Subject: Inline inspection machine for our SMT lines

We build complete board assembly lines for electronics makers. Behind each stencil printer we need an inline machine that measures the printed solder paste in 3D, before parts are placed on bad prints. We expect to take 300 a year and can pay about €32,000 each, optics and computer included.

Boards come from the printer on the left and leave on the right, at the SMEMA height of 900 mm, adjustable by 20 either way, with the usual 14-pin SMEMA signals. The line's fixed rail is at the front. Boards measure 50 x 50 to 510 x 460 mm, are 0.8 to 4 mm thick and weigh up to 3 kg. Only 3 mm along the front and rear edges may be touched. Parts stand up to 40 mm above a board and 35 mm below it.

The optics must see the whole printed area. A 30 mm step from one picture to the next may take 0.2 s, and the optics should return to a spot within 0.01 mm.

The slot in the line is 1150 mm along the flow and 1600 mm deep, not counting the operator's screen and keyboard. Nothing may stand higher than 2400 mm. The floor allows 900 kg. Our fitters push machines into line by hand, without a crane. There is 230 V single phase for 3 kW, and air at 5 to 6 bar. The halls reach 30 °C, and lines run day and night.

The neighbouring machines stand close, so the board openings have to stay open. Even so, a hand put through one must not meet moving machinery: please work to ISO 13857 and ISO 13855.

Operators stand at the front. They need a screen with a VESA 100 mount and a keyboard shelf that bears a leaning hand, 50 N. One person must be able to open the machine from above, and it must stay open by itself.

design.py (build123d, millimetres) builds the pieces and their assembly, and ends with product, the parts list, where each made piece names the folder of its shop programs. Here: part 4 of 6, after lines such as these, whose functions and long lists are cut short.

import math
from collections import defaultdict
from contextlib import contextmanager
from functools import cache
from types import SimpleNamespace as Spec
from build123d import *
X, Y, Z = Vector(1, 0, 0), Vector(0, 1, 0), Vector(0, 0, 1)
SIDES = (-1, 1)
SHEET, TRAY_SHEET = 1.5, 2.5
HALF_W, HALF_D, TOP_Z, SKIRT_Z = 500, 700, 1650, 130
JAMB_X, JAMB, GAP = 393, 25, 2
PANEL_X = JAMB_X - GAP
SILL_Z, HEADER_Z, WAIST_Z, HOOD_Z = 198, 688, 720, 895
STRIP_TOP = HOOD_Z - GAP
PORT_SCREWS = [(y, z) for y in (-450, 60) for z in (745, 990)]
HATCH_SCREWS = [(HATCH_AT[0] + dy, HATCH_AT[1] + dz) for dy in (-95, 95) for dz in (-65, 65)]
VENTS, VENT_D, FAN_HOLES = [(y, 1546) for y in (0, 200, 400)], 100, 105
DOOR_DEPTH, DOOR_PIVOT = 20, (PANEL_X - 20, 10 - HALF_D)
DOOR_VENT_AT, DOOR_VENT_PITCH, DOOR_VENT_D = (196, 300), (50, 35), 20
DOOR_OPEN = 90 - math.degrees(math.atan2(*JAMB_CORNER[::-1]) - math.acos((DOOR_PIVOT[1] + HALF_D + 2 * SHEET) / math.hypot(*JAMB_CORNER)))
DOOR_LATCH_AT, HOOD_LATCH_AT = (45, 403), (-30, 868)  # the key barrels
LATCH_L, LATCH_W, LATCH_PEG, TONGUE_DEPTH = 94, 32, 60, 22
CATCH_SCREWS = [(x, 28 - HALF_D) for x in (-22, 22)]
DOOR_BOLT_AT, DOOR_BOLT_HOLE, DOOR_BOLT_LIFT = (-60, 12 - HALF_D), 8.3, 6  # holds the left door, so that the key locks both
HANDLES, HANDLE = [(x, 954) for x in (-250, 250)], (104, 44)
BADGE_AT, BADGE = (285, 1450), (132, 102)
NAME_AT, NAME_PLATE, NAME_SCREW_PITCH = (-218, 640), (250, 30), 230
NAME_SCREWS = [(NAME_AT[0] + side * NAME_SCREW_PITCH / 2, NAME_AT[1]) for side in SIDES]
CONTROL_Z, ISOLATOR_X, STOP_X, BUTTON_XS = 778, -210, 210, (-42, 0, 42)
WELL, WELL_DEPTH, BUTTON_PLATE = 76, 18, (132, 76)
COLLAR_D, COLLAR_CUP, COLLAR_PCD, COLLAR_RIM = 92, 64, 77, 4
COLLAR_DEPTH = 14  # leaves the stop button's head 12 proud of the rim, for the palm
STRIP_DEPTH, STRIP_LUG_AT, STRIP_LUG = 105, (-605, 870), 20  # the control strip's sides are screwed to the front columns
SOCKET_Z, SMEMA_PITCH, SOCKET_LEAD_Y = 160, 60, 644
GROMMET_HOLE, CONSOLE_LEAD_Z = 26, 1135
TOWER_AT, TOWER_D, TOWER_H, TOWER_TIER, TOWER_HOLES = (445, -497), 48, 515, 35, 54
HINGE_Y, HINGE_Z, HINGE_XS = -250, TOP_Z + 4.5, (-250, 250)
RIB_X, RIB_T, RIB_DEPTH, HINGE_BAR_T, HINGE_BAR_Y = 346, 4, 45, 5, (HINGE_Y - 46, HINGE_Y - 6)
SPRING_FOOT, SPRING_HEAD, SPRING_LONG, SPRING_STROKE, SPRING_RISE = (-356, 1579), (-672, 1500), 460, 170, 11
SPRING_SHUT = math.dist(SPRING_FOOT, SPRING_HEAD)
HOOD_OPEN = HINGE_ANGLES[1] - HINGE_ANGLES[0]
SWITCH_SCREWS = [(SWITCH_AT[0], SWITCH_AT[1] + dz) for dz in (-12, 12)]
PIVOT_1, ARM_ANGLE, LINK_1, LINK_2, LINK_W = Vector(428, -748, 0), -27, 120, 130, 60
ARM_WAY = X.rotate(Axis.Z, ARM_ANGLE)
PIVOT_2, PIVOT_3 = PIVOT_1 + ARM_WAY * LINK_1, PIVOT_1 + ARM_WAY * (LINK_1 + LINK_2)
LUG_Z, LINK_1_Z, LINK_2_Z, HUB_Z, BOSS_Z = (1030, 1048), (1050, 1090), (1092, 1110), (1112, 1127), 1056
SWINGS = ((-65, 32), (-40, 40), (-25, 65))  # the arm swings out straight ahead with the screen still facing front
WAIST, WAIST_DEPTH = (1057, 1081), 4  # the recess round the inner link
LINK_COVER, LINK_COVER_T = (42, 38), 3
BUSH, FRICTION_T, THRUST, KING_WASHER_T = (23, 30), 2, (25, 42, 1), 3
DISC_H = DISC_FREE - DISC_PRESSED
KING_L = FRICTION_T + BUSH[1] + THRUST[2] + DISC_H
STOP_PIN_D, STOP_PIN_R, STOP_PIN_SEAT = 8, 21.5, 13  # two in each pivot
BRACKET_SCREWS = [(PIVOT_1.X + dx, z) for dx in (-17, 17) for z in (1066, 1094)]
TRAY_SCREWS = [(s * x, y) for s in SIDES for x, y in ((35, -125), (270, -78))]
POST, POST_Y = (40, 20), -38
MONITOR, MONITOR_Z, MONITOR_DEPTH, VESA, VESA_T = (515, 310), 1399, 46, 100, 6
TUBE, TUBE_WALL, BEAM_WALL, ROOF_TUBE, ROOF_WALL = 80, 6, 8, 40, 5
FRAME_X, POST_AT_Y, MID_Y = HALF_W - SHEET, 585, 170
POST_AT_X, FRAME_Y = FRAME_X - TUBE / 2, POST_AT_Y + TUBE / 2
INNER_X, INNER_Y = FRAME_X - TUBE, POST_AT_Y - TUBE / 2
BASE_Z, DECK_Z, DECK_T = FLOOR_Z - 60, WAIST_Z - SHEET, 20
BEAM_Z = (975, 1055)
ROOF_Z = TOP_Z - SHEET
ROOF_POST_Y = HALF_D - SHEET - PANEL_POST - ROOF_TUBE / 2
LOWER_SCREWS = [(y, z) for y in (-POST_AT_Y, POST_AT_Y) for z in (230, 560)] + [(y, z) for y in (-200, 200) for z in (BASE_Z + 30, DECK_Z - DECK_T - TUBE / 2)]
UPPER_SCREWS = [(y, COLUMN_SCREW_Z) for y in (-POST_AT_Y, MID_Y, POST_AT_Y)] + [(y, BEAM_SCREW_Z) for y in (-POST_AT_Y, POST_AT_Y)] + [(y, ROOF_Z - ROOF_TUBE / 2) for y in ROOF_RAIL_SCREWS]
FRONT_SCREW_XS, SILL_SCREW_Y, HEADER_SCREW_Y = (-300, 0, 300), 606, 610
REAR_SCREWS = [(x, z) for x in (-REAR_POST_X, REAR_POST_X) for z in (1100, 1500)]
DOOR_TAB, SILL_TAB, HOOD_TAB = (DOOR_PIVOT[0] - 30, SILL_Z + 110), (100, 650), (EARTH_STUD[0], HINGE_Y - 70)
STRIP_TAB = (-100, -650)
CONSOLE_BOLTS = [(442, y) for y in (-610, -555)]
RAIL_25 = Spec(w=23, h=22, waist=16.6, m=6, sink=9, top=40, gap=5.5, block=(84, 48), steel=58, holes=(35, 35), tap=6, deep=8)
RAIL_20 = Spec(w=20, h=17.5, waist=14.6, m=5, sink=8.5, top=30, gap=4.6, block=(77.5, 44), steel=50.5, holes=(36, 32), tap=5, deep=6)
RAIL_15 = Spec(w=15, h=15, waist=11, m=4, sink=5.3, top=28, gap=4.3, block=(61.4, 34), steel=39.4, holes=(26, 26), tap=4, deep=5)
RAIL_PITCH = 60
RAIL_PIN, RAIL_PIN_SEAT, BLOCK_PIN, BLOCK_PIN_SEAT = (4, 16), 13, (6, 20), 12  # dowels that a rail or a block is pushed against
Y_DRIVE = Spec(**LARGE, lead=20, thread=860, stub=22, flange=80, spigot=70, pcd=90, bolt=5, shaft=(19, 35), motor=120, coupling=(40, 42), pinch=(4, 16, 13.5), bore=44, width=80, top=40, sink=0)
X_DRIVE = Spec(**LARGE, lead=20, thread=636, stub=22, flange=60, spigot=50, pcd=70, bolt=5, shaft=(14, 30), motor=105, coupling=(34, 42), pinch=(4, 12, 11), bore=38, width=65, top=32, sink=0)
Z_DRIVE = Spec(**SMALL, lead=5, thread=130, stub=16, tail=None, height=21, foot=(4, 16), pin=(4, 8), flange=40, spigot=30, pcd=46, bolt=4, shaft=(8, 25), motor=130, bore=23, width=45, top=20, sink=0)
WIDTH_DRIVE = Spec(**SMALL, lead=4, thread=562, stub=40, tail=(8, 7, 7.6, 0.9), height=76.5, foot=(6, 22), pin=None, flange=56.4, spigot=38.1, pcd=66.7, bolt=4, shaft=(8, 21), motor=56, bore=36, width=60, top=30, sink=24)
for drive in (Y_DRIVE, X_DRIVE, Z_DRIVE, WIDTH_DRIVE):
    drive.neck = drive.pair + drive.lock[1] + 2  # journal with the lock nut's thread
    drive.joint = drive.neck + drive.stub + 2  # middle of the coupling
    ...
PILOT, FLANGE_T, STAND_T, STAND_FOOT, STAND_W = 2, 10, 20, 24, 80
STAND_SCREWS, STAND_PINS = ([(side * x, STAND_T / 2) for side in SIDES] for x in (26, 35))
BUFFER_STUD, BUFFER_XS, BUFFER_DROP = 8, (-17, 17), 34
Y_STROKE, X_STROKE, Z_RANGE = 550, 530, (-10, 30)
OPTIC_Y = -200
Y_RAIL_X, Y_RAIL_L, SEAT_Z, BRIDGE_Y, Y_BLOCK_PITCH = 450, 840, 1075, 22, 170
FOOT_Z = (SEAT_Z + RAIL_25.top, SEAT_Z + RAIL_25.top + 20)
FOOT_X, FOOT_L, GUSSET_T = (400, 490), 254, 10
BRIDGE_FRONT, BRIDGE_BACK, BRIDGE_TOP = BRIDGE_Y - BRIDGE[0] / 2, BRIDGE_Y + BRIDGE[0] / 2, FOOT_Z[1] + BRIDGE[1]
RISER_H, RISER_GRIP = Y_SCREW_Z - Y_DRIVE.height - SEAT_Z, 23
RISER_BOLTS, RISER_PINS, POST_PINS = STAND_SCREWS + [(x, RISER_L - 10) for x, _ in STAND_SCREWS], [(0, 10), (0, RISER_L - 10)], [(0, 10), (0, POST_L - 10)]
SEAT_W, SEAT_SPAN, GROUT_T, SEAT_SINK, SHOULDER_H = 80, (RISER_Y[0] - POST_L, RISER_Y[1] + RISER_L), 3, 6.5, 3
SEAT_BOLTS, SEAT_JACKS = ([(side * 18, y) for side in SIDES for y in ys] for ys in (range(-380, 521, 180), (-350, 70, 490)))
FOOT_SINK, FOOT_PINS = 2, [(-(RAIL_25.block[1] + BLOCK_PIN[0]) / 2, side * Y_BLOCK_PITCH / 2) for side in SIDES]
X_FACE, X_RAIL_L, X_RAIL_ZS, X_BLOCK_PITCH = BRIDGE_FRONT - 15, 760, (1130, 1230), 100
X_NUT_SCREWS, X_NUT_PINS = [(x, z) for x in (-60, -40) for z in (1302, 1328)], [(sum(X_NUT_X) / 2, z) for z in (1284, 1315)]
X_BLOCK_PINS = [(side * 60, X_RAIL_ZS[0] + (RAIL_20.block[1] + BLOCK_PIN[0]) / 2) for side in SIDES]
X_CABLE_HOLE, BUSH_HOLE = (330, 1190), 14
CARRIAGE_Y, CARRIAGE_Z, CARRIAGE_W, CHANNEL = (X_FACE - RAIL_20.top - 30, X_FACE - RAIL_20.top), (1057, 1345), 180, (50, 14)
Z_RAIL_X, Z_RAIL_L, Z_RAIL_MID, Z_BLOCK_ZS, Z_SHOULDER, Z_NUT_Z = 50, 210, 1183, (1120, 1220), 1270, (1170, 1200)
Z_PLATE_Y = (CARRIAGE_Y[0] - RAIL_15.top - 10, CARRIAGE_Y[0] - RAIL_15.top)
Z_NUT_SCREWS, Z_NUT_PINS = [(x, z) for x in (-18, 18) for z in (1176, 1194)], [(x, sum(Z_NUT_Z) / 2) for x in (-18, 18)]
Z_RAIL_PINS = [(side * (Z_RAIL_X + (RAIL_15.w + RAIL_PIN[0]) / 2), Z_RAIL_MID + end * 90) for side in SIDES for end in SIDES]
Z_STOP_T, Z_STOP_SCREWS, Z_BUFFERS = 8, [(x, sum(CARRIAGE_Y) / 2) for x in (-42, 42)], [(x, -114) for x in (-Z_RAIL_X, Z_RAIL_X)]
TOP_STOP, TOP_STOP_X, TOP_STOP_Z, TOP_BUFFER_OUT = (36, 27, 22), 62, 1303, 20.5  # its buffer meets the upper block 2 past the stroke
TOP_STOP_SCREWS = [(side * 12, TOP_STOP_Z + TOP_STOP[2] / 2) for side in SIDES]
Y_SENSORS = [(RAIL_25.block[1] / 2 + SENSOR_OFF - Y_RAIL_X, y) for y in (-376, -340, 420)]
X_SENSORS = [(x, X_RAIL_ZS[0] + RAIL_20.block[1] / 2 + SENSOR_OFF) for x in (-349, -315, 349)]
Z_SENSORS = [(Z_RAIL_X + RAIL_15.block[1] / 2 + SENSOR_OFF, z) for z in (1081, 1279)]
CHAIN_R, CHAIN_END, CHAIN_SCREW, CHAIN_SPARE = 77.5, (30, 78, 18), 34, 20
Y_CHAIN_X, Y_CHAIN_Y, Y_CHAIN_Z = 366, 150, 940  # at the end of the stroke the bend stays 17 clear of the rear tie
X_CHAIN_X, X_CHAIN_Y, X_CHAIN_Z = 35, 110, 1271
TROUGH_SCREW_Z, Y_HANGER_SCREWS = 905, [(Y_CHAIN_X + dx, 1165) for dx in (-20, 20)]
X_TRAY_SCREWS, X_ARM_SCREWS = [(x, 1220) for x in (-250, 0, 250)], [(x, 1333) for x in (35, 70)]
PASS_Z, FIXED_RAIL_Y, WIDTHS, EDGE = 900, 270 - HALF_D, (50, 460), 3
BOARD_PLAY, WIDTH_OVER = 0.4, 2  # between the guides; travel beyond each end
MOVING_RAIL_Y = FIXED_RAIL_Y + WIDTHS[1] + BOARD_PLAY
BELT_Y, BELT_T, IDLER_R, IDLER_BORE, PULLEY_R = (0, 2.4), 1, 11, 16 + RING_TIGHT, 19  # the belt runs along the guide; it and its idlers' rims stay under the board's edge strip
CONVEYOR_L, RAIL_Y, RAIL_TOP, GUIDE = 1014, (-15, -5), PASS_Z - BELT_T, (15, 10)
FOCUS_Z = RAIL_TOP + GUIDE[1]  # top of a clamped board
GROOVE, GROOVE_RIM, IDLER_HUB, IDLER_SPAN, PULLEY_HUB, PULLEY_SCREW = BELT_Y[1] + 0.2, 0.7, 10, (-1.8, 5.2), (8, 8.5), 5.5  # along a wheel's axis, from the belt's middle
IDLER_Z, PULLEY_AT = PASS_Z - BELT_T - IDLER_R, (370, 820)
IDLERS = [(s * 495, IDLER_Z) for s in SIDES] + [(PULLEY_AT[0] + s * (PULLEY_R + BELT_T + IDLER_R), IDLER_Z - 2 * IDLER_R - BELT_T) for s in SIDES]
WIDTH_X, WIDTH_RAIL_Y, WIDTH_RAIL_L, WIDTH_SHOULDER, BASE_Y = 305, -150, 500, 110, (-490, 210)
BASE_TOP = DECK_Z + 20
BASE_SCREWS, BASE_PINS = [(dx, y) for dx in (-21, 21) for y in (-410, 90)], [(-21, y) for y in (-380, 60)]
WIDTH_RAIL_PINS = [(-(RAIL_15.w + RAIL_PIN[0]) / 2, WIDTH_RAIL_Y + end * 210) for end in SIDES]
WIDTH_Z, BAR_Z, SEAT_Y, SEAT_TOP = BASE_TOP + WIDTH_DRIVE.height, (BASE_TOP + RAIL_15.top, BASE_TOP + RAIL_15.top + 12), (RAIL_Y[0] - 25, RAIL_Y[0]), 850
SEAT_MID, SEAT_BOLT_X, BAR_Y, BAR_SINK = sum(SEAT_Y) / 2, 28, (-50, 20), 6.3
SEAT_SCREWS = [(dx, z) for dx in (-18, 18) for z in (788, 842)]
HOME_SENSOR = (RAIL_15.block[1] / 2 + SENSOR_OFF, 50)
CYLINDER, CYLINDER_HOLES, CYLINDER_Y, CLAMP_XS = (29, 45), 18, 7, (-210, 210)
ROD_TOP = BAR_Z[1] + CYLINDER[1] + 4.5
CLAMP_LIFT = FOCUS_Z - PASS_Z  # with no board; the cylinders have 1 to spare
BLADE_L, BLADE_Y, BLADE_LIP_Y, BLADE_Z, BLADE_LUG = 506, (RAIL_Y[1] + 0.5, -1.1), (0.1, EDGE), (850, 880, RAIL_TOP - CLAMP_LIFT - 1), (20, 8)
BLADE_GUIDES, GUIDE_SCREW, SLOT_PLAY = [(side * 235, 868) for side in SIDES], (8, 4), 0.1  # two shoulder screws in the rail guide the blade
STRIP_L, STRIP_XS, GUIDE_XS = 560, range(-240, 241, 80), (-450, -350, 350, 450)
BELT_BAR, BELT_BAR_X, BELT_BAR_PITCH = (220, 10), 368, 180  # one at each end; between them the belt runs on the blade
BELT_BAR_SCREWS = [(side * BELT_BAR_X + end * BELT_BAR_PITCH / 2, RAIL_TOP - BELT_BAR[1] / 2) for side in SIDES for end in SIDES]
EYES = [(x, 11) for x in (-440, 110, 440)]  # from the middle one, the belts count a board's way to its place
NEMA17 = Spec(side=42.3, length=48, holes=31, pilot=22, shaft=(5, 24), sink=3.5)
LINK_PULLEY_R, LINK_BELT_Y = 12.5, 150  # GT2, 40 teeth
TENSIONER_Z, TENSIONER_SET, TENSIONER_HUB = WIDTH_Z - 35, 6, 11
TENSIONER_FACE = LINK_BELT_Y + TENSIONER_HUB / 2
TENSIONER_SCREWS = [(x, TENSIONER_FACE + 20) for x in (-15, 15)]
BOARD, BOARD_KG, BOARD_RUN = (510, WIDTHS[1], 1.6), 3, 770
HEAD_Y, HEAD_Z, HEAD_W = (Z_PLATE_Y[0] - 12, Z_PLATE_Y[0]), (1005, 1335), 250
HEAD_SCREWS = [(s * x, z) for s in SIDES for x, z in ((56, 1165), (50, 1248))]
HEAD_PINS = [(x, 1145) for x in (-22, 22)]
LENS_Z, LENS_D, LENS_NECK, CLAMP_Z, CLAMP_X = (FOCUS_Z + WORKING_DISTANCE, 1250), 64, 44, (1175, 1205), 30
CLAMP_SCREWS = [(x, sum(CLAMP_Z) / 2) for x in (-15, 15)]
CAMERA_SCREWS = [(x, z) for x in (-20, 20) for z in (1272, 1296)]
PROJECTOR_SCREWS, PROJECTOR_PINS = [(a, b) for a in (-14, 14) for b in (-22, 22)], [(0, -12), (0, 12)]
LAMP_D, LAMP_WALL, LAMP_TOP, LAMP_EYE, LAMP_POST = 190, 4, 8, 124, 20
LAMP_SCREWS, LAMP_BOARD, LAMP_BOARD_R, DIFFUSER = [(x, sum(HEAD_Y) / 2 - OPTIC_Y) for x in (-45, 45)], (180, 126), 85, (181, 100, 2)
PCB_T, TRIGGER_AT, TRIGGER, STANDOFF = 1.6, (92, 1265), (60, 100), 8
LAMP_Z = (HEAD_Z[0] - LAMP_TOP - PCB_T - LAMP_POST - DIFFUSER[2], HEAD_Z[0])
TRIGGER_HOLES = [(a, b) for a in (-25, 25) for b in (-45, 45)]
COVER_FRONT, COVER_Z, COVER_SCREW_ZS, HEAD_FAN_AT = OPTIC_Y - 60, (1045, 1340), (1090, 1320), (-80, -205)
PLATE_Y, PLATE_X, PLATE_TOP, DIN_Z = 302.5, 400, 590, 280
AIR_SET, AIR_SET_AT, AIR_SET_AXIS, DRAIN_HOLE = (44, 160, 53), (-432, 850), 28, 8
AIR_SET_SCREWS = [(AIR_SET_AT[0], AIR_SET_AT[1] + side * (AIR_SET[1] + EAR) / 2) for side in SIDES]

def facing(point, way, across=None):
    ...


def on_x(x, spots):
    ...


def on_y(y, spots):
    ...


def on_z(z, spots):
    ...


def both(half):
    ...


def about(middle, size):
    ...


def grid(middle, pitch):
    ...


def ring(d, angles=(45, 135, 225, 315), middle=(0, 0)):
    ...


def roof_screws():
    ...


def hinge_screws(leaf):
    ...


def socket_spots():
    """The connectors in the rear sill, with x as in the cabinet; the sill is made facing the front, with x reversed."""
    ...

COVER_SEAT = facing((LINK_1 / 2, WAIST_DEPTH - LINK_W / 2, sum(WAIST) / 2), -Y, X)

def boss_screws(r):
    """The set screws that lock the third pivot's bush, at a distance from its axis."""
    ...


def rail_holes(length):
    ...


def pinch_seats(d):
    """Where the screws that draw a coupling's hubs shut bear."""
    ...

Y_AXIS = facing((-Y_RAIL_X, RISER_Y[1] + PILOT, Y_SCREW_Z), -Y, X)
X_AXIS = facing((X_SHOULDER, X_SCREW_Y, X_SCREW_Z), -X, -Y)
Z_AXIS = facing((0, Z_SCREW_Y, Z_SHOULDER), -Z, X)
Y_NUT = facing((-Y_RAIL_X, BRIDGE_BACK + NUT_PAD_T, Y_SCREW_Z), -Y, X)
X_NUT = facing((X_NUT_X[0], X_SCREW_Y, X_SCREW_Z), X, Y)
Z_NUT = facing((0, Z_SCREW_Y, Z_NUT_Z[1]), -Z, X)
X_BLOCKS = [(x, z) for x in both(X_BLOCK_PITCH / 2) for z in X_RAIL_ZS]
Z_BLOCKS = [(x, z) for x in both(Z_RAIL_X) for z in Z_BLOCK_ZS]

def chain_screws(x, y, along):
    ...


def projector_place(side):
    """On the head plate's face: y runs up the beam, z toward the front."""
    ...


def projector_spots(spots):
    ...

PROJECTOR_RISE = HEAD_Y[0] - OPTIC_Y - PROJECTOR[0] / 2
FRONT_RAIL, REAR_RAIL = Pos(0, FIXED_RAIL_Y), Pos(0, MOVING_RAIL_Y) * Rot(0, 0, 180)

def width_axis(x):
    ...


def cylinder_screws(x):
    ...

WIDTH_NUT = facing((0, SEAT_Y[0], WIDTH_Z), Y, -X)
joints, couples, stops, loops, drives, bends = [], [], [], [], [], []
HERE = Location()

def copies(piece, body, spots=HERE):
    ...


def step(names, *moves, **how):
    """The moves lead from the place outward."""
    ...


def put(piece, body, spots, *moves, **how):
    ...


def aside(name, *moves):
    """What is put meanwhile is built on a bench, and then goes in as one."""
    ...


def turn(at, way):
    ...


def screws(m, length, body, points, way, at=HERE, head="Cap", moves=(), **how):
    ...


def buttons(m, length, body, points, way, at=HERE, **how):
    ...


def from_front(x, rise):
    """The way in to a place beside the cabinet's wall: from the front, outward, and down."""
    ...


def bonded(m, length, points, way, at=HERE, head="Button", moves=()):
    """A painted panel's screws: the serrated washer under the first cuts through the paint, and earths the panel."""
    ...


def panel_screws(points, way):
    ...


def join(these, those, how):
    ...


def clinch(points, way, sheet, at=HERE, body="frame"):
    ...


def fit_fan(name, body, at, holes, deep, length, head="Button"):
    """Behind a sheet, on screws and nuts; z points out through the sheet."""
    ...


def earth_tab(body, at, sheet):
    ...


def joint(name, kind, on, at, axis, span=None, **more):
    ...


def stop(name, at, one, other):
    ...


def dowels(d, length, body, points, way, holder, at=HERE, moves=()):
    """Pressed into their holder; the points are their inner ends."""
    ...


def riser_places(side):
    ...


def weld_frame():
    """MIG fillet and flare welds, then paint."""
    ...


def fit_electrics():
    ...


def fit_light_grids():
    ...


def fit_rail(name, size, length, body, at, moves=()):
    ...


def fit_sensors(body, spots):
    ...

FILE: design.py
def fit_drive_block(name, d, at, body, turning, seat, *moves):
    """The block with its bearing pair and cap; then its dowels and screws."""
    size, out, m = "Large" if d.race > 30 else "Small", turn(at, Z), d.foot[0]
    with aside(turning + " bearings", *moves):
        put(name + " drive block", body, at)
        step(copies(size + " pair outer", body, at * Pos(0, 0, -d.pair)) + copies(size + " pair inner", turning, at * Pos(0, 0, -d.pair)), out * 25)
        put(size + " cap", body, at, out * 10)
        screws(d.cap[3], 4 * d.cap[3], body, on_z(PILOT + d.cap[1], ring(d.cap[2])), Z, at)
        if d is X_DRIVE:
            put("X buffer", body, [at * Pos(x, -BUFFER_DROP, PILOT) for x in BUFFER_XS], out * 10)
    if d.pin:
        length, deep = (30, 10) if size == "Large" else (16, 8)
        dowels(d.pin[0], length, body, on_y(-d.height - deep, d.pins), Y, seat, at)
    screws(m, 16 if m == 4 else 45 if d.sink else 35, body, on_y(-d.floor - d.sink, d.feet), Y, at, moves=from_front(at.position.X, 400) if d is Y_DRIVE else ())


def fit_lock_nut(d, at, turning):
    put(("Large" if d.race > 30 else "Small") + " lock nut", turning, at * Pos(0, 0, -d.pair), turn(at, -Z) * 85)


def fit_motor(name, d, at, body, turning, screw, parts):
    back, face = turn(at, -Z), at * Pos(0, 0, -d.length)
    with aside(turning + " coupling", back * 70):
        hub = join(put((name if d.race > 30 else "Small") + " coupling", turning, at * Pos(0, 0, -d.joint)), screw, "clamp")
        screws(*d.pinch[:2], turning, pinch_seats(d), Y, at * Pos(0, 0, -d.joint))
    case = [copy for part in parts for copy in copies(f"{name} {part}", body, face)]
    shaft = join(copies(name + " rotor", turning, face), hub, "clamp")
    step(case + shaft, back * 40)
    screws(d.bolt, 16, body, on_z(-7, ring(d.pcd)), -Z, face)
    return [case[0], shaft[0]]


def fit_tail(size, d, at, body, turning, screw):
    """The far bearing is fast on the screw; its outer ring slides in the housing as the screw warms."""
    spot, out = at * Pos(0, 0, d.thread), turn(at, Z)
    step(copies(size + " tail outer", body, spot) + join(copies(size + " tail inner", turning, spot), screw, "press"), out * 25)
    join(put(size + " circlip", turning, spot * Pos(0, 0, d.tail[1]), out * 20), screw, "snap")


def fit_stand(d, at, body, turning, screw, seat):
    spot, moves = at * Pos(0, 0, d.thread - 4), from_front(at.position.X, 150) if d is Y_DRIVE else ()
    with aside(turning + " stand", turn(at, Z) * 30, Z * 60):
        put("End stand", body, spot)
        if d is X_DRIVE:
            put("X buffer", body, [spot * facing((x, -BUFFER_DROP, 0), -Z) for x in BUFFER_XS], turn(at, -Z) * 10)
    dowels(4, 30, body, on_y(-d.height - 10, STAND_PINS), Y, seat, spot, moves)
    screws(6, 80 if d is Y_DRIVE else 35, body, on_y(STAND_FOOT - d.height, STAND_SCREWS), Y, spot, moves=moves)
    fit_tail("Large", d, at, body, turning, screw)


def screw_axis(name, d, at, body, turning, way, screw, nut):
    joint(turning, "hinge", body, at.position, way)
    couples.append({"follows": turning, "drive": name, "ratio": -360 / d.lead, "between": screw + nut, "unit": True})


def thrust(torque, d):
    return round(2 * math.pi * 0.9 * torque / d.lead * 1000)


def fit_conveyor_rail(name, at, body):
    fixed, inward, clamp = body == "frame", turn(at, Y), name + " clamp"
    with aside(name + " bar", Z * 60):
        put("Rail bar", body, at)
        for x in CLAMP_XS:
            base = at * Pos(x, CYLINDER_Y, BAR_Z[1])
            ram = step(copies("Cylinder body", body, base) + copies("Cylinder rod", clamp, base), Z * 10)
            screws(4, 20, body, on_z(BAR_Z[0], cylinder_screws(x)), -Z, at)
        if fixed:
            put("Board sensor", body, [at * Pos(x, y, BAR_Z[1]) for x, y in EYES], Z * 10)
            screws(3, 12, body, on_z(BAR_Z[1] + 6, [(x + dx, y) for x, y in EYES for dx in both(12)]), Z, at)
    screws(4, 45 if fixed else 10, body, on_z(BAR_Z[1] - BAR_SINK, [p for x in both(WIDTH_X) for p in grid((x, SEAT_MID), RAIL_15.holes)]), Z, at)
    put("Fixed seat" if fixed else "Moving seat", body, [at * Pos(x, 0) for x in both(WIDTH_X)], Z * 10)
    screws(5, 50, body, on_z(SEAT_TOP - 31.5, [(x + dx, SEAT_MID) for x in both(WIDTH_X) for dx in both(SEAT_BOLT_X)]), Z, at)
    middle, drive, race = sum(BELT_Y) / 2, name + " belt", Pos(0, 0, -IDLER_SPAN[1])
    with aside(name + " rail", Z * 70, turn(at, X) * 1100):
        put("Conveyor rail", body, at)
        put("Belt bar", body, [at * Pos(x, 0) for x in both(BELT_BAR_X)], inward * 10)
        screws(3, 16, body, on_y(RAIL_Y[0], BELT_BAR_SCREWS), -Y, at)
        guides = [at * facing(p, Y) for p in on_y(RAIL_Y[1], BLADE_GUIDES)]
        put("Slide washer", body, guides, inward * 5)
        jaw, pins = put("Clamp blade", clamp, at, inward * 10), put("Guide screw", body, guides, inward * 20)
        face = at * facing((PULLEY_AT[0], RAIL_Y[0], PULLEY_AT[1]), Y, X)
        motor = step(copies("Belt motor", body, face) + copies("Belt rotor", drive, face), inward * -30)
        screws(3, 10, body, on_y(RAIL_Y[1] - NEMA17.sink, grid(PULLEY_AT, (NEMA17.holes,) * 2)), Y, at)
        hub = at * facing((PULLEY_AT[0], middle, PULLEY_AT[1]), Y, X)
        pulley, wheels = put("Drive pulley", drive, hub, inward * 20), []
        screws(3, 5, drive, [(0, 7, PULLEY_SCREW)], Y, hub, "Set")
        for k, (x, z) in enumerate(IDLERS, 1):
            spot, wheel = at * facing((x, middle, z), Y, X), f"{name} idler {k}"
            put("Idler spacer", body, spot * race * Pos(0, 0, -1), inward * 5)
            with aside(wheel, inward * 10):
                wheels.append((wheel, put("Idler", wheel, spot * Rot(180, 0, 0)), k > 2))
                step(join(copies("Idler outer", wheel, spot * race), wheels[-1][1], "press") + copies("Idler inner", body, spot * race), inward * -10)
            put("Idler screw", body, spot * race * Pos(0, 0, 5), inward * 20)
            joint(wheel, "hinge", body, spot.position, Y)
        belt = put("Edge belt", body, at, in_place="wound")
    screws(5, 35, body, on_y(SEAT_Y[0], [(x + dx, z) for x in both(WIDTH_X) for dx, z in SEAT_SCREWS]), -Y, at)
    screws(4, 16, clamp, on_z(ROD_TOP + BLADE_LUG[1], [(x, CYLINDER_Y) for x in CLAMP_XS]), Z, at)
    put("Edge guide", body, at, Z * 10)
    put("Top strip", body, at, Z * 10)
    buttons(4, 20, body, on_z(FOCUS_Z + 2, [(x, sum(RAIL_Y) / 2) for x in STRIP_XS]) + on_z(FOCUS_Z, [(x, sum(RAIL_Y) / 2) for x in GUIDE_XS]), Z, at)
    joint(drive, "hinge", body, hub.position, Y)
    drives.append({"joint": drive, "by": motor, "rated": 0.4, "peak": 0.55, "speed": 1200})
    couples.extend({"follows": wheel, "drive": drive, "between": idler + pulley, "belt": belt[0], "crossed": outside} for wheel, idler, outside in wheels)
    joint(clamp, "slide", body, base.position, Z, (0, CLAMP_LIFT))
    drives.append({"joint": clamp, "by": ram, "rated": 85 * len(CLAMP_XS), "peak": 105 * len(CLAMP_XS), "speed": 35})  # at 5 and 6 bar, less the return spring; "by" names one of the two cylinders
    stop(clamp, CLAMP_LIFT, jaw, pins)
    bends.append(belt + jaw)


def fit_tensioner():
    at = facing((0, LINK_BELT_Y, TENSIONER_Z), -Y, X)
    with aside("tensioner", Z * 100):
        put("Tensioner bracket", "frame", HERE)
        wheel = step(copies("Tensioner wheel", "tensioner", at) + copies("Tensioner hub", "frame", at), -Y * 10)[:1]
        screws(5, 20, "frame", [(0, 0, TENSIONER_HUB / 2)], Z, at)
        put("Nut M5", "frame", facing((0, TENSIONER_FACE + TRAY_SHEET, TENSIONER_Z), Y), Y * 10)
    buttons(5, 10, "frame", on_z(DECK_Z + TRAY_SHEET, TENSIONER_SCREWS), Z)
    joint("tensioner", "hinge", "frame", at.position, Y)
    return wheel


def fit_conveyor(deck):
    d, belt_z = WIDTH_DRIVE, WIDTH_SHOULDER - LINK_BELT_Y
    for x in both(WIDTH_X):
        dowels(6, 20, "frame", on_z(DECK_Z - 10, BASE_PINS), Z, deck, Pos(x, 0))
        base = put("Conveyor base", "frame", Pos(x, 0), Z * 20)  # shimmed parallel to the gantry's plane; the shims are left out
        screws(6, 25, "frame", on_z(BASE_TOP - 7, BASE_SCREWS), Z, Pos(x, 0))
        dowels(*RAIL_PIN, "frame", on_z(BASE_TOP - RAIL_PIN_SEAT, WIDTH_RAIL_PINS), Z, base, Pos(x, 0))
        fit_rail("Width rail", RAIL_15, WIDTH_RAIL_L, "frame", facing((x, WIDTH_RAIL_Y, BASE_TOP), Z, Y), [Z * 80, -Y * 900])
        put("Width block", "width", facing((x, MOVING_RAIL_Y - SEAT_MID, BASE_TOP), Z, Y), Y * 90)
        put("Rail foot", "frame", Pos(x, FIXED_RAIL_Y + SEAT_MID, BASE_TOP), Z * 20)
    fit_sensors("frame", [facing((HOME_SENSOR[0] - WIDTH_X, HOME_SENSOR[1], BASE_TOP), Z, Y)])
    joint("width", "slide", "frame", Vector(WIDTH_X, MOVING_RAIL_Y - SEAT_MID, BAR_Z[0]), Y, (WIDTHS[0] - WIDTHS[1] - WIDTH_OVER, WIDTH_OVER))
    fit_conveyor_rail("front", FRONT_RAIL, "frame")
    fit_conveyor_rail("rear", REAR_RAIL, "width")
    spindles, pulleys = [], []
    for side, turning in zip(SIDES, ("left width screw", "right width screw")):
        at, flange_at = width_axis(side * WIDTH_X), REAR_RAIL * Pos(-side * WIDTH_X, 0) * WIDTH_NUT
        screw, nut = copies("Width screw", turning, at), copies("Width nut", "width", flange_at)
        step(screw + nut, Y * 600)
        screws(4, 20, "width", on_z(-FLANGE_T, ring(d.nut[4], d.nut_angles)), -Z, flange_at)
        fit_tail("Small", d, at, "frame", turning, screw)
        fit_drive_block("Width", d, at, "frame", turning, None, Y * 85)
        fit_lock_nut(d, at, turning)
        pulleys += put("Link pulley", turning, at * Pos(0, 0, belt_z), Y * 70)
        screws(4, 6, turning, [(0, 10, belt_z + 9)], Y, at, "Set")
        spindles.append((at, turning, screw, nut))
    tensioner = fit_tensioner()
    belt = put("Link belt", "frame", width_axis(0) * Pos(0, 0, belt_z), in_place="threaded")
    for at, turning, screw, nut in spindles[::-1]:
        screw_axis("width", d, at, "frame", turning, Y, screw, nut)
    couples.extend({"follows": name, "drive": turning, "between": wheel + pulleys[:1], "belt": belt[0]} for name, wheel in (("right width screw", pulleys[1:]), ("tensioner", tensioner)))
    drives.append({"joint": "width", "by": fit_motor("Width", d, at, "frame", turning, screw, ["motor"]), "rated": thrust(0.6, d), "peak": thrust(0.8, d), "speed": 30})


def fit_rail_seat(side, beam):
    """Levelled on its jack screws to 0.02 with the other seat, bolted, and bedded in resin."""
    x, at = side * Y_RAIL_X, Pos(side * Y_RAIL_X, 0)
    with aside(f"rail seat {side}", Z * 30):
        seat = put("Rail seat", "frame", at * Pos(0, 0, SEAT_Z))
        screws(6, 16, "frame", on_z(BEAM_Z[1] + 16, SEAT_JACKS), Z, at, "Set", [Z * 25])
    screws(6, 25, "frame", on_z(SEAT_Z - SEAT_SINK, SEAT_BOLTS), Z, at, moves=from_front(x, 60))
    join(put("Seat grout", "frame", at * Pos(0, 0, BEAM_Z[1]), in_place="poured"), seat + beam, "glue")
    return seat


def fit_y_axis(beams):
    d, ends, seats = Y_DRIVE, both(Y_BLOCK_PITCH / 2), {side: fit_rail_seat(side, beams[side]) for side in SIDES}
    for x in both(Y_RAIL_X):
        fit_rail("Y rail", RAIL_25, Y_RAIL_L, "frame", facing((x, BRIDGE_Y, SEAT_Z), Z, Y), from_front(x, 60))
        for end, y in zip(SIDES, ends):
            put("Y block", "y", facing((x, BRIDGE_Y + y, SEAT_Z), Z, Y * -end), Y * end * 385, Z * 50)
    fit_sensors("frame", [facing((x, y, SEAT_Z), Z, Y) for x, y in Y_SENSORS])
    blocks = {}
    for side, pair in zip(SIDES, ([("Riser", RISER_PINS, RISER_BOLTS), ("Stand riser", POST_PINS, [])], [("Buffer post", POST_PINS, STAND_SCREWS)] * 2)):
        for at, (piece, pins, bolts) in zip(riser_places(side), pair):
            dowels(6, 20, "frame", on_z(-10, pins), Z, seats[side], at)
            blocks[piece] = put(piece, "frame", at, Z * 20)
            if bolts:
                screws(6, 35, "frame", on_z(RISER_GRIP, bolts), Z, at, moves=from_front(side * Y_RAIL_X, 120))
    with aside("bridge", Z * 60, X * 1050):  # MIG welded, then machined
        beam, feet = put("Bridge tube", "y", HERE), []
        for side in SIDES:
            at = Pos(side * Y_RAIL_X, BRIDGE_Y, FOOT_Z[0]) * Rot(0, 0, 90 - 90 * side)
            foot = join(put("Bridge foot", "y", at, -Z * 20), beam, "weld")
            feet.append((at, foot))
            join(put("Gusset", "y", Pos(side * (FOOT_X[0] + 1 + GUSSET_T / 2) - GUSSET_T / 2, BRIDGE_BACK, FOOT_Z[1]), Y * 100), beam + foot, "weld")
        join(put("Nut pad", "y", Y_NUT, Y * 20), beam, "weld")
        plate = join(put("Rail plate", "y", HERE, -Y * 20), beam, "weld")
        screw_seat = join(put("Screw seat", "y", HERE, Z * 20), beam, "weld")
        at, foot = feet[0]  # its dowels square the bridge against the left blocks
        dowels(*BLOCK_PIN, "y", on_z(BLOCK_PIN_SEAT, FOOT_PINS), -Z, foot, at)
        for end in SIDES:
            put("Y buffer", "y", [facing((x + dx, BRIDGE_Y + end * FOOT_L / 2, sum(FOOT_Z) / 2), Y * end) for x in both(Y_RAIL_X) for dx in BUFFER_XS], Y * end * 10)
        for y, out, wall in ((X_FACE, -Y, plate), (BRIDGE_BACK, Y, beam)):
            join(put("Cable bush", "y", facing(on_y(y, [X_CABLE_HOLE])[0], out), out * 10), wall, "press")
    for x in both(Y_RAIL_X):
        screws(6, 25, "y", on_z(FOOT_Z[1] - FOOT_SINK, [p for y in ends for p in grid((x, BRIDGE_Y + y), RAIL_25.holes)]), Z, moves=from_front(x, 200))
    screw, nut = copies("Y screw", "y screw", Y_AXIS), copies("Y nut", "y", Y_NUT)
    step(screw + nut, Y * 1100)
    screws(5, 20, "y", on_z(-FLANGE_T, ring(d.nut[4], d.nut_angles)), -Z, Y_NUT)
    fit_drive_block("Y", d, Y_AXIS, "frame", "y screw", blocks["Riser"], Y * 90)
    fit_lock_nut(d, Y_AXIS, "y screw")
    fit_stand(d, Y_AXIS, "frame", "y screw", screw, blocks["Stand riser"])
    joint("y", "slide", "frame", Vector(-Y_RAIL_X, BRIDGE_Y, FOOT_Z[0]), Y, both(Y_STROKE / 2))
    screw_axis("y", d, Y_AXIS, "frame", "y screw", Y, screw, nut)
    drives.append({"joint": "y", "by": fit_motor("Y", d, Y_AXIS, "frame", "y screw", screw, ["servo", "encoder"]), "rated": thrust(2.4, d), "peak": thrust(7.2, d), "speed": 800})  # the drive's safely limited speed, for a hand in a board opening
    return screw_seat

def fit_x_axis(seat):
    d = X_DRIVE
    for z in X_RAIL_ZS:
        at = facing((0, X_FACE, z), -Y, X)
        blocks = copies("X block", "x", [at * Rot(0, 0, spin) * Pos(-X_BLOCK_PITCH / 2, 0) for spin in (0, 180)])
        step(copies("X rail", "y", at) + blocks, -Y * 30)
        seats = [(x, 0, RAIL_20.h - RAIL_20.sink) for x in rail_holes(X_RAIL_L)]
        screws(5, 20, "y", [p for p in seats if abs(p[0]) != RAIL_PITCH], Z, at)
        screws(5, 20, "y", [p for p in seats if abs(p[0]) == RAIL_PITCH], Z, at, aside={name: X * side * 100 for name, side in zip(blocks, SIDES)})
    fit_sensors("y", [facing((x, X_FACE, z), -Y, X) for x, z in X_SENSORS])
    with aside("carriage", -Y * 20):
        carriage = put("Carriage", "x", HERE)
        dowels(*BLOCK_PIN, "x", on_y(CARRIAGE_Y[1] - BLOCK_PIN_SEAT, X_BLOCK_PINS + X_NUT_PINS), Y, carriage)
        dowels(*RAIL_PIN, "x", on_y(CARRIAGE_Y[0] + RAIL_PIN_SEAT, Z_RAIL_PINS), -Y, carriage)
    screws(5, 16, "x", on_y(CARRIAGE_Y[0] + 19, [p for at in X_BLOCKS for p in grid(at, RAIL_20.holes)]), -Y)
    with aside("x screw", Y * 10, Z * 100):
        put("X nut bracket", "x", HERE)
        screw, nut = copies("X screw", "x screw", X_AXIS), copies("X nut", "x", X_NUT)
        step(screw + nut, -X * 400)
        screws(5, 20, "x", on_z(-FLANGE_T, ring(d.nut[4], d.nut_angles)), -Z, X_NUT)
    screws(6, 25, "x", on_y(CARRIAGE_Y[0] + 18, X_NUT_SCREWS), -Y)
    fit_drive_block("X", d, X_AXIS, "y", "x screw", seat, X * 90)
    fit_lock_nut(d, X_AXIS, "x screw")
    fit_stand(d, X_AXIS, "y", "x screw", screw, seat)
    joint("x", "slide", "y", Vector(0, CARRIAGE_Y[1], X_RAIL_ZS[0]), X, both(X_STROKE / 2))
    screw_axis("x", d, X_AXIS, "y", "x screw", X, screw, nut)
    drives.append({"joint": "x", "by": fit_motor("X", d, X_AXIS, "y", "x screw", screw, ["servo", "encoder"]), "rated": thrust(1.27, d), "peak": thrust(3.8, d), "speed": 1000})
    return carriage


def fit_z_axis(carriage):
    d = Z_DRIVE
    for x in both(Z_RAIL_X):
        fit_rail("Z rail", RAIL_15, Z_RAIL_L, "x", facing((x, CARRIAGE_Y[0], Z_RAIL_MID), -Y, Z))
        for end, z in zip(SIDES, Z_BLOCK_ZS):
            put("Z block", "z", facing((x, CARRIAGE_Y[0], z), -Y, Z), Z * end * 110)
    fit_sensors("x", [facing((x, CARRIAGE_Y[0], z), -Y, Z) for x, z in Z_SENSORS])
    fit_drive_block("Z", d, Z_AXIS, "x", "z screw", carriage, -Y * 30)
    with aside("z screw", -Z * 55, -Y * 60):
        put("Z nut bracket", "z", HERE)
        screw, nut = copies("Z screw", "z screw", Z_AXIS), copies("Z nut", "z", Z_NUT)
        step(screw + nut, Z * 70)
        screws(4, 20, "z", on_z(-FLANGE_T, ring(d.nut[4], d.nut_angles)), -Z, Z_NUT)
    fit_lock_nut(d, Z_AXIS, "z screw")
    joint("z", "slide", "x", Vector(Z_RAIL_X, Z_PLATE_Y[1], Z_BLOCK_ZS[0]), Z, Z_RANGE)
    screw_axis("z", d, Z_AXIS, "x", "z screw", Z, screw, nut)
    drives.append({"joint": "z", "by": fit_motor("Z", d, Z_AXIS, "x", "z screw", screw, ["servo", "brake", "encoder"]), "rated": thrust(0.32, d), "peak": thrust(0.95, d), "speed": 100, "brake": True})
    with aside("z stop", -Z * 30):
        put("Z stop", "x", HERE)
        put("Z buffer", "x", [Pos(p) for p in on_z(CARRIAGE_Z[0], Z_BUFFERS)], Z * 10)
    screws(5, 16, "x", on_z(CARRIAGE_Z[0] - Z_STOP_T, Z_STOP_SCREWS), -Z)
    for x in both(TOP_STOP_X):
        with aside(f"z top stop {x}", -Y * 30):
            put("Z top stop", "x", Pos(x, 0))
            put("Z buffer", "x", facing((x, CARRIAGE_Y[0] - TOP_BUFFER_OUT, TOP_STOP_Z), -Z), -Z * 10)
        screws(4, 35, "x", on_y(CARRIAGE_Y[0] - TOP_STOP[1], TOP_STOP_SCREWS), -Y, Pos(x, 0))
    plate = put("Z plate", "z", HERE, -Y * 20)
    dowels(4, 16, "z", on_y(Z_PLATE_Y[0] + 16, Z_NUT_PINS), -Y, plate)
    screws(4, 10, "z", on_y(Z_PLATE_Y[0] + 4.2, [p for at in Z_BLOCKS for p in grid(at, RAIL_15.holes)]), -Y)
    screws(4, 16, "z", on_y(Z_PLATE_Y[0] + 4.2, Z_NUT_SCREWS), -Y)
    dowels(6, 20, "z", on_y(Z_PLATE_Y[1] - 0.5, HEAD_PINS), -Y, plate)


def fit_head():
    face, back = HEAD_Y
    optic = Pos(0, OPTIC_Y)
    with aside("head", -Y * 40):
        plate, saddle = put("Head plate", "z", HERE), put("Lens saddle", "z", HERE, -Y * 10)
        screws(5, 16, "z", on_y(back - 5.5, CLAMP_SCREWS), Y)
        lens = put("Lens", "z", optic, -Y * 40)
        join(put("Lens clamp", "z", HERE, -Y * 30) + saddle, lens, "clamp")
        screws(5, 40, "z", on_y(OPTIC_Y - 30, [(x, sum(CLAMP_Z) / 2) for x in both(CLAMP_X)]), -Y)
        put("Camera", "z", optic, Z * 10)
        put("Camera bracket", "z", HERE, Z * 70)
        screws(4, 40, "z", on_y(back - 4.5, CAMERA_SCREWS), Y)
        dowels(4, 20, "z", [p + Y * 10 for p in projector_spots(PROJECTOR_PINS)], -Y, plate)
        put("Projector mount", "z", [projector_place(s) for s in SIDES], -Y * 15)
        put("Projector", "z", [projector_place(s) * Pos(0, 0, PROJECTOR_RISE) for s in SIDES], -Y * 15)
        screws(4, 50, "z", [p + Y * 7.5 for p in projector_spots(PROJECTOR_SCREWS)], Y)
        under, posts = LAMP_Z[1] - LAMP_TOP, ring(2 * LAMP_BOARD_R, (0, 90, 180, 270))
        put("Lamp shell", "z", optic * Pos(0, 0, LAMP_Z[0]), -Z * 10)
        screws(5, 16, "z", on_z(under + 5.2, LAMP_SCREWS), -Z, optic)
        put("Lamp board", "z", optic * Pos(0, 0, under) * Rot(180, 0, 0), -Z * 35)
        put("Lamp standoff", "z", [optic * facing(p, -Z) for p in on_z(under - PCB_T, posts)], -Z * 30)
        put("Diffuser", "z", optic * Pos(0, 0, LAMP_Z[0]), -Z * 10)
        buttons(3, 6, "z", on_z(LAMP_Z[0], posts), -Z, optic)
        at = facing((TRIGGER_AT[0], face, TRIGGER_AT[1]), -Y, X)
        put("Board standoff", "z", [at * Pos(*p) for p in TRIGGER_HOLES], -Y * 10)
        put("Trigger board", "z", at * Pos(0, 0, STANDOFF), -Y * 10)
        screws(3, 6, "z", on_z(STANDOFF + PCB_T, TRIGGER_HOLES), Z, at)
    screws(6, 20, "z", on_y(face, HEAD_SCREWS), -Y)
    with aside("head cover", Z * 30, -Y * 140):
        put("Head cover", "z", HERE)
        fit_fan("Head", "z", Pos(*HEAD_FAN_AT, COVER_Z[1] - SHEET), 50, 20, 25)
    for side in SIDES:
        buttons(4, 8, "z", on_x(side * (HEAD_W / 2 + SHEET), [(sum(HEAD_Y) / 2, z) for z in COVER_SCREW_ZS]), X * side)


def fit_chains():
    y_end, x_end, up = Vector(Y_CHAIN_X, Y_CHAIN_Y, Y_CHAIN_Z), Vector(X_CHAIN_X, X_CHAIN_Y, X_CHAIN_Z), Z * 2 * CHAIN_R
    for tray, body, moves, fixings, out, end, along in (
            ("Y trough", "frame", [-X * 20], on_x(INNER_X - TRAY_SHEET, [(y, TROUGH_SCREW_Z) for y in (MID_Y, POST_AT_Y)]), -X, y_end, Y),
            ("Y chain hanger", "y", [Y * 110, -X * 300, Y * 600], on_y(BRIDGE_BACK + TRAY_SHEET, Y_HANGER_SCREWS), Y, y_end + up, Y),
            ("X trough", "y", [Y * 20], on_y(BRIDGE_BACK + TRAY_SHEET, X_TRAY_SCREWS), Y, x_end, X),
            ("X chain arm", "x", [Z * 40], on_y(CARRIAGE_Y[1] + TRAY_SHEET, X_ARM_SCREWS), Y, x_end + up, X)):
        (seat, top), spots = about(end.Z, CHAIN_END[2]), chain_screws(end.X, end.Y, along)
        with aside(tray.lower(), *moves):
            clinch(on_z(seat - TRAY_SHEET, spots), -Z, put(tray, body, HERE), body=body)
            put("Chain end", body, facing((end.X, end.Y, seat), Z, along), Z * 5)
            screws(4, 25, body, on_z(top, spots), Z)
        screws(5, 10, body, fixings, out)


def fit_latch(name, body, at, *tongue_moves):
    out = turn(at, Z)
    case, barrel = copies("Latch body", body, at), copies("Latch barrel", name, at)
    step(case + barrel, out * 30)
    put("Panel nut M22", body, at * Pos(0, 0, -SHEET - 5), out * -30)
    put("Latch tongue", name, at, *(tongue_moves or [out * -10]))
    buttons(4, 8, name, [(0, 0, -TONGUE_DEPTH - 3)], -Z, at)
    joint(name, "hinge", body, at.position, -out, (0, 90), holds_by="hand")  # the latch's own lock and detent hold it
    for angle in (0, 90):
        stop(name, angle, barrel, case)


def fit_shells():
    shells = {}
    for side, spin in zip(SIDES, (Rot(0, 0, 180), HERE)):
        out, wall = X * side, side * HALF_W
        with aside(f"lower shell {side}", out * 150):
            shells[side] = put("Lower shell", "frame", spin)
            join(put("Corner plate", "frame", [spin * Pos(0, 0, SILL_Z - SHEET / 2) * Rot(a, 0, 0) for a in (0, 180)], -Z * 80), shells[side], "weld")  # TIG stitches
        panel_screws(on_x(wall, LOWER_SCREWS), out)
        with aside(f"side shell {side}", out * 150):
            shell = put("Left shell" if side < 0 else "Right shell", "frame", HERE)
            clinch(on_x(side * FRAME_X, HATCH_SCREWS + PORT_SCREWS[::2]), -out, shell)
            for vent in VENTS if side > 0 else []:
                fit_fan("Cabinet", "frame", facing((FRAME_X, *vent), X), FAN_HOLES, 25, 30, "White")
        panel_screws(on_x(wall, UPPER_SCREWS), out)
        for piece, holes in (("Port plate", PORT_SCREWS), ("Hatch", HATCH_SCREWS)):
            put(piece, "frame", Pos(wall - SHEET * (side < 0), 0), out * 30)
            panel_screws(on_x(wall + side * SHEET, holes), out)
    join(put("Panel grommet", "frame", facing((PIVOT_1.X, -HALF_D, CONSOLE_LEAD_Z), -Y), -Y * 10), shell, "snap")
    put("Air regulator", "frame", facing((AIR_SET_AT[0], FRAME_Y, AIR_SET_AT[1]), Y, -X), Y * 90)
    buttons(4, 10, "frame", on_y(FRAME_Y + 3, AIR_SET_SCREWS), Y, moves=[Y * 90])
    put("Console block", "frame", HERE, Y * 30 + Z * 0.5, -X * 150, -Y * 250)
    screws(8, 40, "frame", on_z(BEAM_Z[1] + 32, CONSOLE_BOLTS), Z)
    put("Hood switch", "frame", HERE, -X * 10)
    screws(4, 20, "frame", on_x(PIVOT_1.X - 43, SWITCH_SCREWS), -X, moves=[-X * 60, -Y * 150])
    return shells


def fit_door_bolt(name, body, at, leaf):
    case, pin = join(copies("Door bolt body", body, at), leaf, "press"), copies("Door bolt pin", name, at)
    step(case + pin, Z * 15)
    joint(name, "slide", body, at.position, Z, (0, DOOR_BOLT_LIFT), holds_by="hand")  # its own spring pushes it down into the sill
    for lift in (0, DOOR_BOLT_LIFT):
        stop(name, lift, pin, case)


def fit_doors(name, at, shells):
    out, pins = turn(at, -Y), [(s * DOOR_PIVOT[0], DOOR_PIVOT[1]) for s in SIDES]
    with aside(name + " sill", out * 130):
        sill_piece = put(name.title() + " sill", "frame", at)
        if name == "rear":
            earth_tab("frame", Pos(*SILL_TAB, SILL_Z), sill_piece)
        join(put("Pivot pin", "frame", [at * Pos(p) for p in on_z(SILL_Z - SHEET, pins)], -Z * 15), sill_piece, "press")
        clinch(on_z(SILL_Z - SHEET, CATCH_SCREWS), -Z, sill_piece, at)
        catch = put("Door catch", "frame", at * Pos(0, 0, SILL_Z), Z * 10)
        screws(4, 20, "frame", on_z(SILL_Z + 14, CATCH_SCREWS), Z, at)
        for piece, x, d in socket_spots() if name == "rear" else []:
            spot = facing((x, HALF_D, SOCKET_Z), Y)
            put(piece, "frame", spot, Y * 25)
            put(f"Panel nut M{d}", "frame", spot * Pos(0, 0, -SHEET - (5 if d > 20 else 4)), -Y * 25)
            join(put("Panel grommet", "frame", Pos(x, SOCKET_LEAD_Y, SILL_Z), Z * 10), sill_piece, "snap")
    bonded(5, 10, on_z(SILL_Z, [(x, -SILL_SCREW_Y) for x in FRONT_SCREW_XS]), Z, at, moves=[Z * 40, out * 150])
    put("Door washer", "frame", [at * Pos(p) for p in on_z(SILL_Z, pins)], Z * 12)
    for side, hand, pin in zip(SIDES[::-1], ("right", "left"), pins[::-1]):
        body, first = f"{name} {hand} door", {name + " door latch": 90}
        with aside(body, Z * 16, out * 100):
            leaf = put(hand.title() + " door", body, at)
            earth_tab(body, at * facing((side * DOOR_TAB[0], SHEET - HALF_D, DOOR_TAB[1]), Y), leaf)
            join(put("Door filter", body, at * facing((side * DOOR_VENT_AT[0], SHEET - HALF_D, DOOR_VENT_AT[1]), Y), -out * 30), leaf, "magnet")
            if side > 0:
                fit_latch(name + " door latch", body, at * facing((DOOR_LATCH_AT[0], -HALF_D, DOOR_LATCH_AT[1]), -Y, Z))
            else:
                fit_door_bolt(name + " door bolt", body, at * Pos(*DOOR_BOLT_AT, SILL_Z + GAP + SHEET), leaf)
                first[name + " door bolt"] = DOOR_BOLT_LIFT
                put("Name plate", body, at * facing((NAME_AT[0], -HALF_D, NAME_AT[1]), -Y), out * 10)  # the rear one is the rating plate
                buttons(4, 8, body, on_y(-HALF_D - SHEET, NAME_SCREWS), -Y, at)
                put("Nut M4", body, [at * facing(p, Y) for p in on_y(SHEET - HALF_D, NAME_SCREWS)], -out * 10)
        joint(body, "hinge", "frame", (at * Pos(*pin, SILL_Z)).position, Z * side, (0, DOOR_OPEN), holds_by="hand", after=first)  # the magnetic catch holds it shut
        stop(body, 0, leaf, catch)
        stop(body, DOOR_OPEN, leaf, shells[side * (1 if name == "front" else -1)])
    put("Door washer", "frame", [at * Pos(p) for p in on_z(HEADER_Z - GAP - 0.2, pins)], Z * 12)
    with aside(name + " header", Z * 12, out * 130):
        header = put("Header", "frame", at)
        join(put("Pivot pin", "frame", [at * facing(p, -Z) for p in on_z(HEADER_Z + SHEET, pins)], Z * 12), header, "press")


def fit_switch(at, front_parts, nut, high, contacts=None, behind=SHEET):
    neck = step([name for piece in front_parts for name in copies(piece, "frame", at)], -Y * 40)
    put(nut, "frame", at * Pos(0, 0, -behind - high), Y * 35)
    if contacts:
        put(contacts, "frame", at, Y * 10)
    return neck


def fit_control_strip():
    def at(x, y=-HALF_D):
        return facing((x, y, CONTROL_Z), -Y, X)

    with aside("control strip", -Y * 130):
        strip = put("Control strip", "frame", HERE)
        join(put("Isolator well", "frame", at(ISOLATOR_X, SHEET - HALF_D), Y * 120), strip, "weld")  # spot welds
        earth_tab("frame", Pos(*STRIP_TAB, WAIST_Z + SHEET), strip)
        fit_switch(at(ISOLATOR_X, SHEET + WELL_DEPTH - HALF_D), ["Isolator plate", "Isolator knob"], "Panel nut M22", 5, "Isolator contacts")
        put("Button plate", "frame", at(0), -Y * 10)
        for x, cap, body in zip(BUTTON_XS, ("Key selector", "Start lens", "Reset lens"), ("Selector body", "Start body", "Reset body")):
            fit_switch(at(x, -HALF_D - SHEET), [body, cap], "Panel nut M16", 4, behind=2 * SHEET)
        put("Stop collar", "frame", at(STOP_X), -Y * 35)
        bolts = ring(COLLAR_PCD, (0, 90, 180, 270))
        buttons(4, 10, "frame", on_z(COLLAR_RIM, bolts), Z, at(STOP_X))
        put("Nut M4", "frame", [at(STOP_X) * Pos(p) * Rot(0, 0, a) for p, a in zip(on_z(-SHEET - 3.2, bolts), (90, 0, 90, 0))], Y * 40)
        fit_switch(at(STOP_X, COLLAR_DEPTH - HALF_D), ["Stop body", "Stop mushroom"], "Panel nut M22", 5, "Stop contacts", 3)
        fit_latch("hood latch", "frame", facing((HOOD_LATCH_AT[0], -HALF_D, HOOD_LATCH_AT[1]), -Y, X), Y * 3.5, -Z * 45, Y * 60)
        bumpers = join(put("Hood bumper", "frame", [Pos(x, 20 - HALF_D, STRIP_TOP) for x in both(320)], Z * 10), strip, "glue")
    buttons(5, 12, "frame", on_z(WAIST_Z + SHEET, [(x, -HEADER_SCREW_Y) for x in FRONT_SCREW_XS]), Z)
    for side in SIDES:
        buttons(5, 12, "frame", on_x(side * (PANEL_X - SHEET), [STRIP_LUG_AT]), X * -side)
    bonded(5, 10, on_z(WAIST_Z, [(x, HEADER_SCREW_Y) for x in FRONT_SCREW_XS]), Z)
    return bumpers


def fit_handles(body, at, sheet):
    join(put("Pocket handle", body, [at * facing((x, -HALF_D, z), -Y, X) for x, z in HANDLES], turn(at, -Y) * 30), sheet, "snap")


def fit_top(bumpers):
    with aside("roof", Z * 120):
        clinch([(TOWER_AT[0] - TOWER_HOLES / 2, TOWER_AT[1], ROOF_Z)], -Z, put("Roof", "frame", HERE))
    panel_screws(on_z(TOP_Z, roof_screws()), Z)
    with aside("hood", Z * 45, -Y * 500):
        hood = put("Hood", "hood", HERE)
        ribs = join(put("Hood rib", "hood", [Pos(RIB_X, 0), Pos(-RIB_X - RIB_T, 0)], (Y * 10 - Z) * 8), hood, "weld")  # TIG stitches
        join(put("Hinge bar", "hood", HERE, -Z * 20), hood + ribs, "weld")
        earth_tab("hood", facing((*HOOD_TAB, ROOF_Z), -Z), hood)
        fit_handles("hood", HERE, hood)
        join(put("Badge", "hood", facing((BADGE_AT[0], -HALF_D, BADGE_AT[1]), -Y), -Y * 10), hood, "glue")
        put("Hood magnet", "hood", HERE, Y * 60)
        screws(4, 16, "hood", on_x(RIB_X + RIB_T + 11, SWITCH_SCREWS), X)
    for x in HINGE_XS:
        step(copies("Hinge fixed leaf", "frame", Pos(x, HINGE_Y, HINGE_Z)) + copies("Hinge moving leaf", "hood", Pos(x, HINGE_Y, HINGE_Z)), Z * 10)
    for leaf, body in ((1, "frame"), (-1, "hood")):
        buttons(5, 10, body, on_z(TOP_Z + 2.5, hinge_screws(leaf)), Z)
    joint("hood", "hinge", "frame", Vector(0, HINGE_Y, HINGE_Z), -X, (0, HOOD_OPEN), holds_by="hand", after={"hood latch": 90, "inner link": 30})
    stop("hood", 0, hood, bumpers)
    along = Vector(0, SPRING_HEAD[0] - SPRING_FOOT[0], SPRING_HEAD[1] - SPRING_FOOT[1]).normalized()
    for side, hand in zip(SIDES, ("left", "right")):
        foot, head = (facing((side * RIB_X, *p), X * -side, along) for p in (SPRING_FOOT, SPRING_HEAD))
        barrel, rod = copies("Gas spring tube", hand + " spring tube", foot), copies("Gas spring rod", hand + " spring rod", head)
        step(copies("Ball stud", "frame", foot) + barrel + rod + copies("Ball stud", "hood", head), X * -side * 40, -Z * 50, Y * 1400)
        for body, at in (("frame", foot), ("hood", head)):
            put("Nut M6", body, at * Pos(0, 0, -RIB_T - 5.2), X * side * 12, Y * 50 - Z * 50, X * -side * 70, Y * 1400)
        joint(hand + " spring tube", "hinge", "frame", (foot * Pos(0, 0, SPRING_RISE)).position, X)
        joint(hand + " spring rod", "slide", hand + " spring tube", (head * Pos(0, 0, SPRING_RISE)).position, along, (SPRING_LONG - SPRING_SHUT - SPRING_STROKE, SPRING_LONG - SPRING_SHUT))
        loops.append({"between": [hand + " spring rod", "hood"], "at": (head * Pos(0, 0, SPRING_RISE)).position, "axis": X})
    stop("hood", HOOD_OPEN, rod, barrel)
    put("Panel standoff", "frame", [facing(p, Y) for p in on_y(ROOF_POST_Y + ROOF_TUBE / 2, REAR_SCREWS)], Y * 15)
    with aside("rear panel", Y * 40):
        fit_handles("frame", Rot(0, 0, 180), put("Rear panel", "frame", Rot(0, 0, 180)))
    bonded(5, 10, on_y(HALF_D, REAR_SCREWS), Y)
    at, tiers = Pos(*TOWER_AT, TOP_Z), TOWER_H - 119
    lamps = [name for k, piece in enumerate(("Green lamp", "Amber lamp", "Red lamp", "Tower cap")) for name in copies(piece, "frame", at * Pos(0, 0, tiers + k * TOWER_TIER))]
    step(copies("Tower pole", "frame", at) + copies("Tower body", "frame", at) + lamps, Z * 20)
    buttons(4, 10, "frame", on_z(3, [(x, 0) for x in both(TOWER_HOLES / 2)]), Z, at)


def fit_king_pin(body, at, holder):
    """`at` lies on the holder's face, with z toward the eye and x toward a stop pin."""
    join(put("King pin", body, at, turn(at, Z) * -60), holder, "press")
    return dowels(STOP_PIN_D, 20, body, [(x, 0, -STOP_PIN_SEAT) for x in both(STOP_PIN_R)], Z, holder, at)


def fit_bush(body, at, eye):
    join(put("Pivot bush", body, at * Pos(0, 0, FRICTION_T), turn(at, Z) * -35), eye, "press")


def close_pivot(name, on, body, at, swing, pins, pad_ring, eye):
    for piece, z in (("Thrust washer", FRICTION_T + BUSH[1]), ("Disc spring", KING_L - DISC_H), ("King washer", KING_L), ("Button screw M8x16", KING_L + KING_WASHER_T)):
        put(piece, body, at * Pos(0, 0, z), turn(at, Z) * 50)
    joint(name, "hinge", on, at.position, Z, swing, holds_by=pad_ring + eye)
    for angle in swing:
        stop(name, angle, pins, eye)


def fit_console():
    first, second, third = facing(PIVOT_1 + Z * LUG_Z[1], Z, ARM_WAY), facing(PIVOT_2 + Z * LINK_2_Z[0], -Z, ARM_WAY), facing(PIVOT_3 + Z * HUB_Z[0], -Z, -ARM_WAY)
    with aside("console bracket", -Y * 20):
        pins = fit_king_pin("frame", first, put("Console bracket", "frame", HERE))
    screws(6, 20, "frame", on_y(-HALF_D - 7.5, BRACKET_SCREWS), -Y)
    at, pad_ring = facing(PIVOT_1, Z, ARM_WAY), put("Friction washer", "frame", first, Z * 40)
    with aside("inner link", Z * 40):
        inner = put("Inner link", "inner link", at)
        fit_bush("inner link", first, inner)
        fit_bush("inner link", second, inner)
        put("Link cover", "inner link", at * COVER_SEAT, turn(at, -Y) * 10)
        buttons(4, 12, "inner link", [(0, 0, WAIST_DEPTH + LINK_COVER_T)], Z, at * COVER_SEAT)
    close_pivot("inner link", "frame", "frame", first, SWINGS[0], pins, pad_ring, inner)
    at, pad_ring = facing(PIVOT_2, Z, ARM_WAY), put("Friction washer", "outer link", second, Z * 10)
    with aside("outer link", Z * 40):
        outer = put("Outer link", "outer link", at)
        pins = fit_king_pin("outer link", second, outer)
        fit_bush("outer link", third, outer)
        for spot in boss_screws(BUSH[0] / 2 + 20):
            screws(5, 20, "outer link", [(0, 0, 0)], Z, at * spot, "Set")
    close_pivot("outer link", "inner link", "outer link", second, SWINGS[1], pins, pad_ring, inner)
    at, pad_ring = Pos(PIVOT_3), put("Friction washer", "console", third, Z * 10)
    with aside("console", Z * 40):
        pins = fit_king_pin("console", third, put("Console hub", "console", at))
        put("Monitor post", "console", at, Z * 10)
        screws(6, 25, "console", on_z(HUB_Z[0], [(x, POST_Y) for x in both(11)]), -Z, at)
        put("Keyboard tray", "console", at, Z * 20)
        buttons(5, 12, "console", on_z(HUB_Z[1] + SHEET, TRAY_SCREWS), Z, at)
    close_pivot("console", "outer link", "console", third, SWINGS[2], pins, pad_ring, outer)
    mount = at * facing((0, POST_Y - POST[1] / 2, MONITOR_Z), -Y, X)
    put("VESA plate", "console", mount, -Y * 10)
    screws(5, 25, "console", [(0, y, -POST[1]) for y in both(25)], -Z, mount)
    step(copies("Monitor", "console", mount * Pos(0, 0, VESA_T)) + copies("Screen", "console", mount * Pos(0, 0, VESA_T)), -Y * 20)
    screws(4, 12, "console", on_z(0, grid((0, 0), (VESA, VESA))), -Z, mount)
    for piece, x in (("Keyboard", -62), ("Mouse", 222)):
        join(put(piece, "console", at * Pos(x, -222, HUB_Z[1] + SHEET), Z * 20), ["Keyboard tray-1"], "rests")


def build_machine():
    # Screws on the gantry, the conveyor and the console's pivots are set with thread locker, which is not drawn
    deck, beams = weld_frame()
    fit_electrics()
    fit_light_grids()
    fit_conveyor(deck)
    screw_seat = fit_y_axis(beams)
    carriage = fit_x_axis(screw_seat)
    fit_z_axis(carriage)
    fit_head()
    fit_chains()
    shells = fit_shells()
    fit_doors("front", HERE, shells)
    fit_doors("rear", Rot(0, 0, 180), shells)
    fit_top(fit_control_strip())
    fit_console()
    for lay in (lay_supply, lay_earth, lay_gantry, lay_conveyor, lay_air, lay_controls, lay_light_grids):
        lay()
    middle = Vector(0, (FIXED_RAIL_Y + MOVING_RAIL_Y) / 2, PASS_Z)
    put("Test board", "board", Pos(middle), -X * 800)
    joint("board", "slide", "front clamp", middle, X, both(BOARD_RUN), loose=True)


# ---------------------------------------------------------------- cables and hoses
# Wiring ducts, ties and plug housings are left out
MAINS, MOTOR, FEEDBACK, SIGNAL, DATA, HOSE, EARTH = "black rubber", "#e8761c plastic", "#2e9a48 plastic", "#55575c plastic", "#6a3d9a plastic", "#2f7fe0 plastic", "#b5cc18 plastic"
OVER_PLATE, DRAG_Z = PLATE_TOP + 14, DECK_Z + 12
cables, taken = [], defaultdict(int)
to = dict  # a move along one or more axes, to(y=500); "bend" is the radius that leads into it


def next_of(key):
    taken[key] += 1
    return taken[key] - 1
